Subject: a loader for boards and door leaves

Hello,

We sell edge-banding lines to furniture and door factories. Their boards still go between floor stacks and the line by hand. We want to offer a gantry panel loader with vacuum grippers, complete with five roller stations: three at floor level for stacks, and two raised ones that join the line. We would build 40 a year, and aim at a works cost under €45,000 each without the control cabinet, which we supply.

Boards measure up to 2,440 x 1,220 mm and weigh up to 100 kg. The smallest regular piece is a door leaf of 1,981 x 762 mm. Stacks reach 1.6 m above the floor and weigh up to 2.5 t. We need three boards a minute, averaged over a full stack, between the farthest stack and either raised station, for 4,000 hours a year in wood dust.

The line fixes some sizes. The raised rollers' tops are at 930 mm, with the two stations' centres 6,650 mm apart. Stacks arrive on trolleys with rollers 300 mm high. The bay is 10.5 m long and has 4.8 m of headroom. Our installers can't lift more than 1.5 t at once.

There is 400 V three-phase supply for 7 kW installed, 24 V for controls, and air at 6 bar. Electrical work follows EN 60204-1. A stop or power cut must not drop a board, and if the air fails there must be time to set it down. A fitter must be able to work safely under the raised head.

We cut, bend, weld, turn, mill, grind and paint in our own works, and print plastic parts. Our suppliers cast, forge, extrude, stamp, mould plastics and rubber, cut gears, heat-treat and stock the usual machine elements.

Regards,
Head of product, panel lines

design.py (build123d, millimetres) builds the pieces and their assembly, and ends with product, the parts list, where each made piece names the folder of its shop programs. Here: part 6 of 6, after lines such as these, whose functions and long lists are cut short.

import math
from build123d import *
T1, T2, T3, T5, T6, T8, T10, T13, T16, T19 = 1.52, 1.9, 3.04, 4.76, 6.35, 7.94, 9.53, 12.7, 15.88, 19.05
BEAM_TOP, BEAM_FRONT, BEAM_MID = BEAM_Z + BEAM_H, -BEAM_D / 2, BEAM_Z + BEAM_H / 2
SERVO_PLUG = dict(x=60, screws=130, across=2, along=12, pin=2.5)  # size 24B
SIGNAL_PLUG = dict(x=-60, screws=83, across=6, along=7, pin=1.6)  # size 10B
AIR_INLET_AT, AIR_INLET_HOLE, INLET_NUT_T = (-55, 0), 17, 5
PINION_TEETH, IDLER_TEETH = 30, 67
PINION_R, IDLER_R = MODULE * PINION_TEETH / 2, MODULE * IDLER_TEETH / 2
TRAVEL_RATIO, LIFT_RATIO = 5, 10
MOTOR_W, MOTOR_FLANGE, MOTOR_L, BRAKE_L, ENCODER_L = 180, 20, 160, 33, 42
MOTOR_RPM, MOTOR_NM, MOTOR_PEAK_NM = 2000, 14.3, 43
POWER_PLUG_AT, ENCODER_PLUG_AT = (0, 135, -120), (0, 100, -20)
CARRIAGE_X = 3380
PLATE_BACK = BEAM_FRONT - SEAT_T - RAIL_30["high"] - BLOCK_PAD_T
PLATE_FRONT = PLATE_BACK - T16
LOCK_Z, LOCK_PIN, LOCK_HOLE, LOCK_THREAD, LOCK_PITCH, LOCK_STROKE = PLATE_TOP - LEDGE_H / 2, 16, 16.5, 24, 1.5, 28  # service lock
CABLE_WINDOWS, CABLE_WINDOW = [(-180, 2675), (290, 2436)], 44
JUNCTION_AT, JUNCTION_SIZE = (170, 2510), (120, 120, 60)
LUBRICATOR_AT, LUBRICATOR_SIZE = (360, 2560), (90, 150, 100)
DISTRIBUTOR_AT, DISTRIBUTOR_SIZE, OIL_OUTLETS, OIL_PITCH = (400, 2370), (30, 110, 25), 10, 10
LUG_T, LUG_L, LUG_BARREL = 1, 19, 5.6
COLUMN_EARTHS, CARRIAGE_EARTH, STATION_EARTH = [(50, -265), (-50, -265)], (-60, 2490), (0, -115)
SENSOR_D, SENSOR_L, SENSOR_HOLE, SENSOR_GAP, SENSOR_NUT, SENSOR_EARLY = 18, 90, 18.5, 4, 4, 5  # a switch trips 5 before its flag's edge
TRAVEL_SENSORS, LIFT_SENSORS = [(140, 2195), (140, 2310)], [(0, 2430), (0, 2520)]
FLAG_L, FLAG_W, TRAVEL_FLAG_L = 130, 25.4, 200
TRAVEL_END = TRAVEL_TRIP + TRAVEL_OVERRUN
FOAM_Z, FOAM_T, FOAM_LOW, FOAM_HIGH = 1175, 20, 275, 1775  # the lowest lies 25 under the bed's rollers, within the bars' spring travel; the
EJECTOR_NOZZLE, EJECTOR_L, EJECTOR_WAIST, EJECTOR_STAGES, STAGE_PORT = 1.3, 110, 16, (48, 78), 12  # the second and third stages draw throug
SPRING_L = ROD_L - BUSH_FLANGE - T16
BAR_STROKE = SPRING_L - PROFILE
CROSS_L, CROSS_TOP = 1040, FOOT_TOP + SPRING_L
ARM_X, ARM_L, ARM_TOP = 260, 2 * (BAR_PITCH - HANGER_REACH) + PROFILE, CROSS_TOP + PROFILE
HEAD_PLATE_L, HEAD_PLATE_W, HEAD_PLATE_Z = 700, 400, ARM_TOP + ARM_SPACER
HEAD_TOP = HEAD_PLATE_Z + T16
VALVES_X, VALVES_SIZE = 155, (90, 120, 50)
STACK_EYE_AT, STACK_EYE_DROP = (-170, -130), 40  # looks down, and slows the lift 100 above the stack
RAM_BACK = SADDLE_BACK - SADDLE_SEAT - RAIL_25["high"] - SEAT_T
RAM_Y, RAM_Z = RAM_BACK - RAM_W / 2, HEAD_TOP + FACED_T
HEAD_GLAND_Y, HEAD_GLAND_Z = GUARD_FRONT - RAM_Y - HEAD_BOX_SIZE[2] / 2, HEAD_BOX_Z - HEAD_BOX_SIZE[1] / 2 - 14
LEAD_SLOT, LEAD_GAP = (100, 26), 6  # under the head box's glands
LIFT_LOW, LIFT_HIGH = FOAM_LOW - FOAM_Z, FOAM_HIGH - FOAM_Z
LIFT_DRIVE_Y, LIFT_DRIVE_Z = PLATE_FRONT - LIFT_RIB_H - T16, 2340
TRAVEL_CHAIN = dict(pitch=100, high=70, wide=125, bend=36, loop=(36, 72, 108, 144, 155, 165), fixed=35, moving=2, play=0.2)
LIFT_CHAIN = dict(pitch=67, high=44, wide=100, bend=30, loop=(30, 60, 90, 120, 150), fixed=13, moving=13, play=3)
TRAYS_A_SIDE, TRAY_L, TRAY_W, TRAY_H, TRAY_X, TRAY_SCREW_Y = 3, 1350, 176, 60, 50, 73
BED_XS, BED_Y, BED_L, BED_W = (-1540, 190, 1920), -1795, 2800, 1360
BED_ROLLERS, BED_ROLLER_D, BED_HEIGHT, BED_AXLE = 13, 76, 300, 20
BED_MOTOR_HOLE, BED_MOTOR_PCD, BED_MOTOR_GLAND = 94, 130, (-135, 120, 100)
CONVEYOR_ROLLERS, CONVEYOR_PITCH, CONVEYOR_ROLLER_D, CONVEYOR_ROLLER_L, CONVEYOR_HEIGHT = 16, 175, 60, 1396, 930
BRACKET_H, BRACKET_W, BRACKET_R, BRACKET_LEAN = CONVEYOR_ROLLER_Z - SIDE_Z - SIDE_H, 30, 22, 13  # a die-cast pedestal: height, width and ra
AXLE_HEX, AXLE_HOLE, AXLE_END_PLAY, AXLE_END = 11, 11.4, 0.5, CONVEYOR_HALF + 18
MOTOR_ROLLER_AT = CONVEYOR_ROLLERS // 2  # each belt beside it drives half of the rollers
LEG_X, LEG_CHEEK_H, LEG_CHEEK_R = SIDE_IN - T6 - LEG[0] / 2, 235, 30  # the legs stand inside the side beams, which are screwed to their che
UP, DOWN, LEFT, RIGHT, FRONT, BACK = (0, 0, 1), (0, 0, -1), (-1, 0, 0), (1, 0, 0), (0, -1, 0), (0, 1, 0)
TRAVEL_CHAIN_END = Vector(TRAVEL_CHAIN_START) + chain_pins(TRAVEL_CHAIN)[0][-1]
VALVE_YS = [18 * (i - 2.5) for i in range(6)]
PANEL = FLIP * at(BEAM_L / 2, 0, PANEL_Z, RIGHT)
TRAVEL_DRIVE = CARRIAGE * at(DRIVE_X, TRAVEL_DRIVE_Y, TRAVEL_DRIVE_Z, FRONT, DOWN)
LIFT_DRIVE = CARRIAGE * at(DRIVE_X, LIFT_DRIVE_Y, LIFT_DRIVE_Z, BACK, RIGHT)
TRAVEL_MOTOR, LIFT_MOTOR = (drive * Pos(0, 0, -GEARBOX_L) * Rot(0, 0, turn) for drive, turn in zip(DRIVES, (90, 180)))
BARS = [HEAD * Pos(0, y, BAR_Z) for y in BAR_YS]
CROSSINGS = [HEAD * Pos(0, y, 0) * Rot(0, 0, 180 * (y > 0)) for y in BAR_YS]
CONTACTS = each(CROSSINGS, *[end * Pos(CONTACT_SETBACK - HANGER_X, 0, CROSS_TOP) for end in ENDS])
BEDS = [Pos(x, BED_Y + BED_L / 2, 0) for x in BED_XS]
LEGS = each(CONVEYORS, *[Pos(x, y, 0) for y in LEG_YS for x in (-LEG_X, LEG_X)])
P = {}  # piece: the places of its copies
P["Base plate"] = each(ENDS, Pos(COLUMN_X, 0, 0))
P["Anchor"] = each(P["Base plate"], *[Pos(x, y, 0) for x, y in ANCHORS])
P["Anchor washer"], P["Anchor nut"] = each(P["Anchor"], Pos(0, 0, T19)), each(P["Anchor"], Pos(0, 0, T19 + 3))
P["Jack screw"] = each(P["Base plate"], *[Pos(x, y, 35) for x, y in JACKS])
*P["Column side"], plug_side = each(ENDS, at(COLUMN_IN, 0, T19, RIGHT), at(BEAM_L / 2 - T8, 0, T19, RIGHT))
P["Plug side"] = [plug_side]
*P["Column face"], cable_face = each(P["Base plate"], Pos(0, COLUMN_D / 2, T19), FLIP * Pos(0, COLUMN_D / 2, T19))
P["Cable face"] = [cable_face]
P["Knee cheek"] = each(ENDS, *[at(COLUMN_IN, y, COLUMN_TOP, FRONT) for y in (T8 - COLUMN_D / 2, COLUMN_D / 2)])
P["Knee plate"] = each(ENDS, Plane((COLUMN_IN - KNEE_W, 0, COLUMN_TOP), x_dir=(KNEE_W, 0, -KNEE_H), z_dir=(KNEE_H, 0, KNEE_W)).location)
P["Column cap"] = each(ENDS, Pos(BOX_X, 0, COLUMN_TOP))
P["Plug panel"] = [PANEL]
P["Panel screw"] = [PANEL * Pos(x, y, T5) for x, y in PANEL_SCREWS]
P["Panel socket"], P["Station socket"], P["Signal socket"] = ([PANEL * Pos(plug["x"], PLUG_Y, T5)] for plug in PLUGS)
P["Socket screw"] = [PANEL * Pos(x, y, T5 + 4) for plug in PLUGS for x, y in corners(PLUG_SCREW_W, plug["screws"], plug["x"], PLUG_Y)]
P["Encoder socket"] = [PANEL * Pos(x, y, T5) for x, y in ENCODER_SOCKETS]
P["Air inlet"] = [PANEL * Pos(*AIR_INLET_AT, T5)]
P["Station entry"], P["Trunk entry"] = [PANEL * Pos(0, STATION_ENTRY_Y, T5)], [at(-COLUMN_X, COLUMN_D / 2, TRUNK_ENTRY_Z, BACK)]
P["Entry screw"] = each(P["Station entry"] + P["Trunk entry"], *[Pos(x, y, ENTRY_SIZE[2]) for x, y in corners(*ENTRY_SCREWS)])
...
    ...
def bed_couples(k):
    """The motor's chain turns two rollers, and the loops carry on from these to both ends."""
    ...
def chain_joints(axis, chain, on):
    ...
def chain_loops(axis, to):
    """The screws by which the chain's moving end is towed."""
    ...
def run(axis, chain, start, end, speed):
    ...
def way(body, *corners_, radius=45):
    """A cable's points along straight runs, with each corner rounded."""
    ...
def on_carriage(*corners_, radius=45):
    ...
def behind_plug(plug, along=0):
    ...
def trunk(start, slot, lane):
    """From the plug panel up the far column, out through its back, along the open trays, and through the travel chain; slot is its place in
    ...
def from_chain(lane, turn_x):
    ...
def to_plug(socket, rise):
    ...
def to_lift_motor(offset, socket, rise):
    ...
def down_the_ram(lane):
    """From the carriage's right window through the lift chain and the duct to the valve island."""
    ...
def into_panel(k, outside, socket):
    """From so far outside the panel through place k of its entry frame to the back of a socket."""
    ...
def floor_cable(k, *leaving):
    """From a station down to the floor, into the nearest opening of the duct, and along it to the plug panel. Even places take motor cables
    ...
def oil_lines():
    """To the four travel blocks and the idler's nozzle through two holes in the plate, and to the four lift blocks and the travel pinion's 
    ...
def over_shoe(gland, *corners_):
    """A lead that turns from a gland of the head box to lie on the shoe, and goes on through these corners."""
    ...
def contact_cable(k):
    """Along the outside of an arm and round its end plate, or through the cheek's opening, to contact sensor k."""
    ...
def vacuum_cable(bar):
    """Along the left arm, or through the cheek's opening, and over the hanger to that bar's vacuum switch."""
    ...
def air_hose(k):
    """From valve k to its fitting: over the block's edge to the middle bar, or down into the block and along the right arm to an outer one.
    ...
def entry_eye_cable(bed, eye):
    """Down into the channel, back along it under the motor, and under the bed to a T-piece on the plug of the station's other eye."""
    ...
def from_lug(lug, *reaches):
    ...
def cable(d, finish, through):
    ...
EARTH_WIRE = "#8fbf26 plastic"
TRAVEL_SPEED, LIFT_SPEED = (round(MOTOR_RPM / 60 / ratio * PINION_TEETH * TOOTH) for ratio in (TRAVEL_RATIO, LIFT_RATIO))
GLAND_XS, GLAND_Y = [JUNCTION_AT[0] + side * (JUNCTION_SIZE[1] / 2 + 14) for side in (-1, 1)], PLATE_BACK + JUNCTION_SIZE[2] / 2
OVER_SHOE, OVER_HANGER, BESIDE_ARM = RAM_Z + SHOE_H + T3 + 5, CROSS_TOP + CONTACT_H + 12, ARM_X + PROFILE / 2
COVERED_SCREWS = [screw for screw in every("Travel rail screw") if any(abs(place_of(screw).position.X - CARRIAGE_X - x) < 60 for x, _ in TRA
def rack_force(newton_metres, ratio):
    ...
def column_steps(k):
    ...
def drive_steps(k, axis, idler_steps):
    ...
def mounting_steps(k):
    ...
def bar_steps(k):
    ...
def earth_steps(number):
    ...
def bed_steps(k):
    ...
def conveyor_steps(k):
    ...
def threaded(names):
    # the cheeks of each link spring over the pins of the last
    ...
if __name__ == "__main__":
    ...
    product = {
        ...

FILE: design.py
        "joints": [
            {"name": "travel", "type": "slide", "on": "frame", "moves": "carriage", "at": [CARRIAGE_X, PLATE_BACK, BEAM_MID], "axis": RIGHT,
             "range": [-TRAVEL_END - CARRIAGE_X, TRAVEL_END - CARRIAGE_X]},
            {"name": "lift", "type": "slide", "on": "carriage", "moves": "ram", "at": [CARRIAGE_X, RAM_BACK, LIFT_DRIVE_Z], "axis": UP, "range": [LIFT_LOW, LIFT_HIGH],
             # the lift runs anywhere; over a raised conveyor the controller ends its stroke at the rollers, and on a bed the bars give way for the last 25
             "after": {"travel": BED_XS[-1] - CARRIAGE_X, **{f"bar {k + 1}": BED_HEIGHT - FOAM_LOW for k in range(3)}}},
            {"name": "service lock", "type": "slide", "on": "carriage", "moves": "service lock", "at": point(P["Lock pin"][0]), "axis": FRONT, "range": [0, LOCK_STROKE],
             "holds_by": ["Lock sleeve-1", "Lock pin-1"]},
            hinge("travel pinion", "carriage", TRAVEL_DRIVE), hinge("travel rotor", "carriage", TRAVEL_MOTOR),
            hinge("idler", "carriage", P["Bearing inner ring"][0]), hinge("lift pinion", "carriage", LIFT_DRIVE), hinge("lift rotor", "carriage", LIFT_MOTOR),
            *[{"name": f"bar {k + 1}", "type": "slide", "on": "ram", "moves": f"bar {k + 1}", "at": point(CROSSINGS[k], z=CROSS_TOP), "axis": UP, "range": [0, BAR_STROKE]} for k in range(3)],
            *chain_joints("Travel", TRAVEL_CHAIN, "frame"), *chain_joints("Lift", LIFT_CHAIN, "carriage"),
            *[hinge(copy.lower(), "frame", place_of(copy)) for copy in every("Bed motor shaft", "Bed roller", "Motor roller", "Conveyor roller")],
        ],
        "loops": chain_loops("Travel", "carriage") + chain_loops("Lift", "ram"),
        "stops": [
            {"joint": "travel", "at": TRAVEL_END - CARRIAGE_X, "between": ["Striker plate-1", "Buffer-1"]},
            {"joint": "travel", "at": -TRAVEL_END - CARRIAGE_X, "between": ["Striker plate-2", "Buffer-2"]},
            {"joint": "lift", "at": LIFT_LOW, "between": ["Lift buffer-1", "Ledge-1"]},
            {"joint": "lift", "at": LIFT_HIGH, "between": ["Head plate-1", "Lift buffer-2"]},
            *[{"joint": "service lock", "at": end, "between": ["Lock pin-1", "Lock sleeve-1"]} for end in (0, LOCK_STROKE)],
            *[{"joint": f"bar {k + 1}", "at": 0, "between": [f"Shoulder screw-{2 * k + 1}", f"Bush-{2 * k + 1}"]} for k in range(3)],
            *[{"joint": f"bar {k + 1}", "at": BAR_STROKE, "between": [f"Hanger foot-{2 * k + 1}", f"Cross rail-{k + 1}"]} for k in range(3)],
        ],
        "couples": [
            {"follows": "travel pinion", "drive": "travel", "ratio": -math.degrees(1 / PINION_R), "between": ["Pinion-1", "Travel rack-1"]},
            {"follows": "travel rotor", "drive": "travel pinion", "ratio": TRAVEL_RATIO, "between": ["Travel gearbox sun-1", "Travel gearbox output-1"], "unit": True},
            {"follows": "idler", "drive": "lift", "ratio": -math.degrees(1 / IDLER_R), "between": ["Idler-1", "Lift rack-1"]},
            {"follows": "lift pinion", "drive": "idler", "ratio": -IDLER_TEETH / PINION_TEETH, "between": ["Pinion-2", "Idler-1"]},
            {"follows": "lift rotor", "drive": "lift pinion", "ratio": LIFT_RATIO, "between": ["Lift gearbox sun-1", "Lift gearbox output-1"], "unit": True},
            *[couple for k in range(3) for couple in bed_couples(k)],
            *[couple for k, motor in enumerate(every("Motor roller")) for half in (slice(MOTOR_ROLLER_AT - 1, None, -1), slice(MOTOR_ROLLER_AT, None))
              for couple in belted([motor] + share(k, 2, "Conveyor roller")[half], share(k, 2, "Round belt")[half])],
        ],
        "springs": [{"copy": copy, "from": [f"bar {i // 2 + 1}", point(place_of(copy))], "to": ["ram", point(place_of(copy), z=SPRING_L)]} for i, copy in enumerate(every("Hanger spring"))],
        "drives": [
            {"joint": "travel", "by": ["Travel motor-1", "Travel rotor-1"], "rated": rack_force(MOTOR_NM, TRAVEL_RATIO), "peak": rack_force(MOTOR_PEAK_NM, TRAVEL_RATIO), "speed": TRAVEL_SPEED},
            {"joint": "lift", "by": ["Lift motor-1", "Lift rotor-1"], "rated": rack_force(MOTOR_NM, LIFT_RATIO), "peak": rack_force(MOTOR_PEAK_NM / 2, LIFT_RATIO), "speed": LIFT_SPEED,
             "brake": True},  # the lift's drive limits the torque to what its gearbox bears
            *[{"joint": shaft.lower(), "by": [motor, shaft], "rated": 105, "peak": 200, "speed": 280} for motor, shaft in zip(every("Bed motor"), every("Bed motor shaft"))],
            *[{"joint": shell.lower(), "by": [axle, shell], "rated": 4.5, "peak": 9, "speed": 760} for axle, shell in zip(every("Motor roller axle"), every("Motor roller"))],
        ],
        "tools": [{"on": "Foam pad-2", "at": [CARRIAGE_X, RAM_Y, FOAM_Z], "payload_kg": 100}],
        # Supply, from the cabinet that stands by itself, through five sockets and the air inlet in the far column:
        #   400 V three-phase, 7 kW, through the cabinet's isolator: servo drives of 7 A rated and 21 A peak behind 16 A breakers, and inverters behind a 6 A breaker;
        #   one bed runs at a time. 24 V DC, fused at 5 A: brake, valves, sensors, lubricator.
        #   Air: 6 bar, 315 l/min for three ejectors, which loses 0.4 bar in the 12 mm hose; the inlet's pressure switch has a plug of its own. If the air fails,
        #        a non-return valve and a 10 l receiver, which stand with the cabinet, feed the ejectors for 4.7 s, and the controller stops the travel and sets the board down in 3 s.
        #   Earth: a core in each motor cable; 6 mm2 (d 5) from the 24B socket to the carriage and the far column, and from the 16B socket to each station;
        #          a fixed 6 mm2 conductor from the cabinet to the column's second earth point. The terminal blocks behind the panel are left out
        #   24B socket, 14 of 24 poles: travel motor (4 x 2.5 mm2, d 13); lift motor with its brake on the drive's brake output (4 x 2.5 + 2 x 1 mm2, d 14, 1 A); each phase takes two.
        #   16B socket, 15 of 16 poles: three bed motors (2 A each) and two motor rollers (0.4 A each) to their inverters, 4 x 1 mm2, d 9.
        #   Two M23 sockets, 6 of 12 pins and the screen each: the encoders (d 8) to their drives.
        #   10B socket, 31 of 42 poles, 24 V only, to the PLC, and the signal cable (25 x 0.5 mm2, d 11) with 24 V, 0 V, four limit switches and the lubricator
        #          through the carriage's junction box, and on through the lift chain to six valves and the head box, with three vacuum switches, six contact sensors and the stack eye.
        #   The cabinet's two-channel emergency stop slows both axes, drops the brake and then removes the torque; on a trip or mains failure the drives short the windings.
        #   The suction valves stay open without power. The fence round the stations belongs to the line; its doors are wired into the same circuit.
        "cables": [
            cable(13, "orange rubber", trunk(behind_plug(SERVO_PLUG, 25), 4, 22) + on_carriage(*from_chain(22, 0), *to_plug(point(TRAVEL_MOTOR, *POWER_PLUG_AT), 60))),
            cable(8, "black rubber", trunk(point(P["Encoder socket"][0], z=-12), 5, 36)
                  + on_carriage(*from_chain(36, 0), *to_plug(point(TRAVEL_MOTOR, *ENCODER_PLUG_AT[:2], ENCODER_PLUG_AT[2] - MOTOR_L), 72))),
            cable(14, "orange rubber", trunk(behind_plug(SERVO_PLUG, -25), 2, -6) + on_carriage(*from_chain(-6, -90), *to_lift_motor(8, point(LIFT_MOTOR, *POWER_PLUG_AT), 75))),
            cable(8, "black rubber", trunk(point(P["Encoder socket"][1], z=-12), 3, 8)
                  + on_carriage(*from_chain(8, -110), *to_lift_motor(-8, point(LIFT_MOTOR, *ENCODER_PLUG_AT[:2], ENCODER_PLUG_AT[2] - MOTOR_L - BRAKE_L), 95))),
            cable(11, "grey rubber", trunk(behind_plug(SIGNAL_PLUG, 22), 1, -22)
                  + on_carriage(*from_chain(-22, 40), (40, -40, TRAVEL_CHAIN_END.Z), (40, -80, JUNCTION_AT[1] + 40), (40, GLAND_Y, JUNCTION_AT[1] + 40), (GLAND_XS[0], GLAND_Y, JUNCTION_AT[1] + 40))),
            cable(12, "blue plastic", trunk(point(PANEL, *AIR_INLET_AT, T5 - 20), 0, -38)
                  + on_carriage(*from_chain(-38, 65), (65, 40, TRAVEL_CHAIN_END.Z), (275, -80, TRAVEL_CHAIN_END.Z), (275, PLATE_BACK + 50, 2600), (280, PLATE_BACK + 50, CABLE_WINDOWS[1][1] + 5),
                                (280, PLATE_BACK + 5, CABLE_WINDOWS[1][1] + 5))
                  + down_the_ram(-20)[1:]),
            cable(11, "grey rubber", on_carriage((GLAND_XS[1], GLAND_Y, JUNCTION_AT[1]), (300, GLAND_Y, JUNCTION_AT[1]), (300, GLAND_Y, CABLE_WINDOWS[1][1]), (300, PLATE_BACK - 10, CABLE_WINDOWS[1][1]))
                  + down_the_ram(20)[1:]),
            *[cable(5, "black rubber", on_carriage((x, BEAM_FRONT - FLAG_W - SENSOR_GAP - SENSOR_L, z), (x, PLATE_FRONT - 50, z), (284 + 10 * i, PLATE_FRONT - 50, z),
                                                   (284 + 10 * i, PLATE_FRONT - 50, CABLE_WINDOWS[1][1] - 10), (284 + 10 * i, PLATE_BACK + 24, CABLE_WINDOWS[1][1] - 10),
                                                   (270, GLAND_Y - 3 + 6 * i, JUNCTION_AT[1] - 40), (GLAND_XS[1], GLAND_Y - 3 + 6 * i, JUNCTION_AT[1] - 40), radius=18))
              for i, (x, z) in enumerate(TRAVEL_SENSORS)],

            *[cable(5, "black rubber", on_carriage((x, RAM_BACK + T13 + SENSOR_GAP + SENSOR_L, z), (x, PLATE_BACK + 65, z), (60, PLATE_BACK + 65, gland), (60, GLAND_Y, gland), (GLAND_XS[0], GLAND_Y, gland), radius=18))
              for (x, z), gland in zip(LIFT_SENSORS, (JUNCTION_AT[1] - 40, JUNCTION_AT[1]))],
            cable(5, "black rubber", on_carriage((GLAND_XS[1], GLAND_Y, JUNCTION_AT[1] + 40), (262, GLAND_Y, JUNCTION_AT[1] + 40), (292, PLATE_BACK + 17, JUNCTION_AT[1] + 25),
                                                 (LUBRICATOR_AT[0] - LUBRICATOR_SIZE[0] / 2, PLATE_BACK + 17, JUNCTION_AT[1] + 25), radius=18)),
            cable(4, "clear plastic", on_carriage((LUBRICATOR_AT[0], PLATE_BACK + 20, LUBRICATOR_AT[1] - LUBRICATOR_SIZE[1] / 2), (LUBRICATOR_AT[0], PLATE_BACK + 20, 2460), (290, PLATE_BACK + 20, 2450),
                                                  (290, PLATE_FRONT - 30, 2450), (DISTRIBUTOR_AT[0], PLATE_FRONT - 18, 2465),
                                                  (DISTRIBUTOR_AT[0], PLATE_FRONT - 18, DISTRIBUTOR_AT[1] + DISTRIBUTOR_SIZE[1] / 2), radius=15)),
            *oil_lines(),
            cable(8, "grey rubber", over_shoe(40, (VALVES_X - 40, HEAD_GLAND_Y, OVER_SHOE), (VALVES_X, HEAD_GLAND_Y, HEAD_TOP + 8), (VALVES_X, -VALVES_SIZE[1] / 2, HEAD_TOP + 8))),
            *[contact_cable(k) for k in range(len(CONTACTS))], *[vacuum_cable(k) for k in range(len(BARS))],
            cable(5, "black rubber", over_shoe(-40 - LEAD_GAP, (-110, HEAD_GLAND_Y, OVER_SHOE), (*STACK_EYE_AT, OVER_SHOE + 25), (*STACK_EYE_AT, HEAD_PLATE_Z - STACK_EYE_DROP + SENSOR_L))),
            *[air_hose(k) for k in range(len(VALVE_YS))],
            *[floor_cable(2 * k + 2, point(motor, *BED_MOTOR_GLAND), point(motor, 150, *BED_MOTOR_GLAND[1:])) for k, motor in enumerate(P["Bed motor"])],
            *[floor_cable(8 * k, point(axle, z=AXLE_END), point(axle, z=AXLE_END + 40), point(axle, CONVEYOR_PITCH / 2, 8 - BRACKET_H, AXLE_END + 40), point(axle, CONVEYOR_PITCH / 2, 8 - BRACKET_H, LEG_X - 100))
              for k, axle in enumerate(P["Motor roller axle"])],
            *[floor_cable(k, point(eye, z=SENSOR_L)) for k, eye in zip((3, 5, 7, 1, 9), P["Photo eye"])],
            *[entry_eye_cable(bed, eye) for bed, eye in zip(BEDS, P["Photo eye"])],
            cable(5, EARTH_WIRE, trunk(behind_plug(SERVO_PLUG), 6, 44)
                  + on_carriage(*from_chain(44, CARRIAGE_EARTH[0]), (CARRIAGE_EARTH[0], PLATE_BACK + LUG_BARREL / 2, TRAVEL_CHAIN_END.Z),
                                (CARRIAGE_EARTH[0], PLATE_BACK + LUG_BARREL / 2, CARRIAGE_EARTH[1] + LUG_L), radius=30)),
            cable(5, EARTH_WIRE, way("frame", *from_lug(P["Earth lug"][1], 0, 15), point(PANEL, COLUMN_EARTHS[0][0], COLUMN_EARTHS[0][1] + 60, 55),
                                     *into_panel(15, 55, behind_plug(SERVO_PLUG, -45)), radius=20)),
            *[floor_cable(10 + k, *from_lug(lug, 0, 60)) for k, lug in enumerate(P["Earth lug"][3:])],
        ],
        "order": [
            # the columns are welded and stood loose on their jack screws; the beam is welded aside, lifted on, and draws them into place
            *column_steps(0), *column_steps(1), *put(every("Jack screw")),
            *aside("beam", singly(every("Near tube", "Far tube"), BACK, 100) + put(every("Beam foot"), DOWN) + put(every("Box end")) + put(every("Box filler"), BACK)
                   + singly(some("Box cheek", 1, 3), UP) + singly(some("Box cheek", 2, 4), DOWN) + put(every("Box lid")) + put(every("Gusset"), RIGHT)
                   + singly(every("Travel rail seat")) + singly(every("Travel rack seat", "Travel rack ledge"), BACK) + put(some("Stop pad", 1, 2) + every("Travel flag"))
                   + put(every("Tray bracket"), RIGHT) + put(every("Datum pin")), UP, 100),
            # each flange's dowel holes are reamed through both plates once the beam is level and bolted; the anchors' holes are drilled last, through the base plates
            *put(every("Flange washer")), *put(every("Flange bolt")), *put(every("Flange dowel")),
            *put(every("Anchor"), UP, 150), *put(every("Anchor washer")), *put(every("Anchor nut")),
            *aside("plug panel", put(every("Plug panel")) + put(every("Panel socket", "Station socket", "Signal socket", "Encoder socket", "Air inlet", "Station entry"))
                   + put(every("Socket screw", "Inlet nut")), LEFT, 60),
            *put(every("Panel screw", "Trunk entry")), *put(every("Entry screw")), *earth_steps(2), *earth_steps(3),
            # rails, rack and trays
            *singly(["Short travel rail-1", "Travel rail-2"]),
            *[step for k, rail in enumerate(("Travel rail-1", "Short travel rail-2"))
              for step in aside(f"travel guide {k + 1}", put([rail]) + put(some("Travel block", 2 * k + 1), LEFT, 5200) + put(some("Travel block", 2 * k + 2), RIGHT, 400), FRONT, 80)],
            *put([screw for screw in every("Travel rail screw") if screw not in COVERED_SCREWS]),
            {"put": COVERED_SCREWS, "from": FRONT, "travel": 80, "aside": {block: [-160, 0, 0] for block in every("Travel block")}},
            *put(every("Travel rack")), *put(every("Travel rack screw")), *put(every("Travel rack dowel")),
            *singly(every("Chain tray")[:-TRAYS_A_SIDE]), *put(every("Tray screw", "Glide spacer")), *singly(every("Chain tray")[-TRAYS_A_SIDE:]), *put(every("Glide screw"), UP, 100),
            # the carriage is hung on the lower blocks, and the ram on the carriage; the service lock holds it until the lift's motor and brake are on
            *aside("carriage",
                   put(every("Carriage plate")) + put(every("Datum pad", "Block pad", "Striker", "Ledge")) + put(every("Striker plate")) + put(every("Travel rib", "Lift rib"), DOWN)
                   + put(every("Travel setting bar", "Lift setting bar"), BACK) + put(every("Tow arm", "Chain lug"), RIGHT)
                   + earth_steps(1) + put(every("Window grommet"), UP, 30) + put(every("Limit switch")) + put(every("Switch nut"))
                   + put(every("Junction box", "Lubricator", "Oil distributor")) + put(every("Box screw")) + put(every("Travel oil nozzle", "Lift oil nozzle"), UP, 150)
                   + together(every("Lock sleeve", "Lock pin"), BACK, 80), FRONT, 600),
            *put(every("Travel block screw")),
            *aside("ram",
                   put(every("Ram tube")) + put(every("Ram flange"), DOWN) + put(every("Ram shoe"), FRONT) + put(every("Ram lid", "Shoe lid"))
                   + put(every("Switch flag") + ["Stop pad-3"]) + singly(every("Lift rail seat"))
                   + put(every("Lift rack ledge")) + put(every("Lift rack seat"), BACK) + put(every("Duct arm"), RIGHT) + put(every("Cable duct"), RIGHT) + put(every("Duct lug"), BACK, 200)
                   + put(every("Lift rack")) + put(every("Lift rack screw")) + put(every("Lift rack dowel")) + put(every("Lift rail")) + put(every("Lift rail screw"))
                   + put(some("Lift block", 1, 3), RIGHT, 1500) + put(some("Lift block", 2, 4), RIGHT, 1100) + put(every("Saddle"), DOWN) + put(every("Lift block screw")), FRONT, 300),
            *put(every("Saddle screw"), UP, 200), *put(every("Saddle dowel"), UP, 200),
            *[step for k, buffer in enumerate(every("Buffer", "Lift buffer")) for step in aside(f"stop {k + 1}", put(some("Stop block", k + 1)) + put([buffer]), direction(P["Stop block"][k]), 80)],
            *put(every("Stop screw")),
            # drives, chains, motors, guard and covers; before anyone works under the head or on the lift's drive, the ram is pinned with the service lock
            *aside("travel drive", drive_steps(0, "Travel", []), BACK, 150), *mounting_steps(0),
            *aside("lift drive", drive_steps(1, "Lift", put(every("Idler pin"))
                   + aside("idler", put(every("Idler")) + together(every("Bearing inner ring", "Bearing outer ring"), BACK, 40) + put(every("Circlip")), BACK, 60)
                   + put(some("End washer", 3)) + put(every("Idler screw")) + [{"put": [copy], "path": [[0, -30, 0], [100, 0, 0]]} for copy in ("End washer-4", "Idler nut-1")]), FRONT, 150), *mounting_steps(1),
            *put(every("Travel chain fixed end")), *put(every("Travel chain moving end"), DOWN), *put(every("Travel chain screw")), *put(every("Travel chain nut"), UP, 20),
            *threaded(every("Travel chain link")),
            *put(every("Lift chain fixed end"), UP, 30), *put(share(0, 2, "Lift chain screw"), UP, 60), *put(every("Lift chain moving end"), LEFT), *put(share(1, 2, "Lift chain screw"), UP, 60),
            *threaded(every("Lift chain link")),
            *together(every("Travel motor", "Travel rotor", "Travel encoder"), BACK, 120), *together(every("Lift motor", "Lift rotor", "Lift brake", "Lift encoder"), FRONT, 120),
            *put(every("Motor screw")), *put(every("Hub screw"), UP, 160), *put(every("Guard spacer")),

            *aside("guard", put(every("Ram guard")) + put(every("Head box")) + put(every("Head box screw")), FRONT, 80), *put(every("Guard screw")),
            *put(every("Left cover", "Right cover"), UP, 500), *put(every("Cover screw", "Cover grommet"), UP, 30),
            # head
            *aside("head block", put(every("Head plate")) + put(every("Arm spacer"), DOWN) + together(every("Head web"), DOWN, 80) + together(every("Head cheek"), DOWN, 80)
                   + put(every("Valve island", "Stack eye")) + put(every("Valve screw", "Stack eye nut")), DOWN, 80),
            *put(every("Ram washer")), *put(every("Ram bolt")),
            *aside("head frame",
                   put(every("Head arm")) + together(every("Frame nut")[:len(ARM_NUTS)], FRONT, ARM_L + 50) + put(every("Cross rail"), FRONT)
                   + together(every("Frame nut")[len(ARM_NUTS):], LEFT, CROSS_L + 50) + put(every("Cross washer")) + put(every("Angle bracket"), DOWN)
                   + put(share(1, 2, "Angle screw")) + put(every("Cross screw") + share(0, 2, "Angle screw"))
                   + put(every("Arm plate", "Hanger plate")) + put(every("Arm plate screw", "Hanger screw", "Bush"))
                   + [step for k in range(len(CONTACTS)) for step in aside(f"contact sensor {k + 1}", [move for name in ("Sensor bracket", "Contact sensor", "Contact nut")
                                                                                                      for move in put(share(k, len(CONTACTS), name))], UP, 80)]
                   + put(every("Sensor screw")), DOWN, 150),
            *put(every("Arm screw")), *put(every("Hanger spring"), DOWN),
            *[step for k in range(3) for step in aside(f"bar {k + 1}", bar_steps(k), DOWN, 80)], *put(every("Shoulder screw"), UP, 120),
            # floor beds and raised conveyors, each built by itself and run in from the front
            *[step for k in range(3) for step in aside(f"bed {k + 1}", bed_steps(k), FRONT, 3000)],
            *[step for k in range(2) for step in aside(f"conveyor {k + 1}", conveyor_steps(k), FRONT, 3100)],
            *[{"put": [anchor for leg in range(i, len(LEGS), 2) for anchor in share(leg, len(LEGS), name)], "path": [[0, 0, 80], [side * 150, 0, 0], [0, -3000, 0]]}
              for name in ("Leg anchor", "Leg anchor nut") for i, side in enumerate((1, -1))],
            *singly(every("Floor duct", "Branch duct")), *put(every("Duct anchor")), *put(every("Duct anchor nut")), *singly(every("Floor duct lid", "Branch duct lid")),
        ],
        "show": [
            *run("Travel", TRAVEL_CHAIN, 0, BED_XS[1] - CARRIAGE_X, TRAVEL_SPEED), *run("Lift", LIFT_CHAIN, 0, -804, LIFT_SPEED), *run("Lift", LIFT_CHAIN, -804, 0, LIFT_SPEED),
            *run("Travel", TRAVEL_CHAIN, BED_XS[1] - CARRIAGE_X, 0, TRAVEL_SPEED), *run("Lift", LIFT_CHAIN, 0, -225, LIFT_SPEED), *run("Lift", LIFT_CHAIN, -225, 0, LIFT_SPEED),
            {"move": {"motor roller-2": -360, "bed motor shaft-2": -120}, "seconds": 0.5, "steady": True},
        ],
        # Columns, raised conveyors and floor duct are anchored to the floor; the beds stand on it on their levelling feet
        "stands": False,
        "mounted": every("Base plate", "Anchor", "Leg plate", "Leg anchor", "Floor duct", "Branch duct", "Duct anchor"),
        "spec": {"grams": 3150000, "volts": 400, "watts": 7000,
                 # the ejector's driving air, from its fitting to the silencer
                 "flows": [{"of": "air", "bar": 6, "in": point(P["Air fitting"][2], z=10), "out": point(P["Silencer"][1]), "bore": EJECTOR_NOZZLE - 0.1}]},
    }
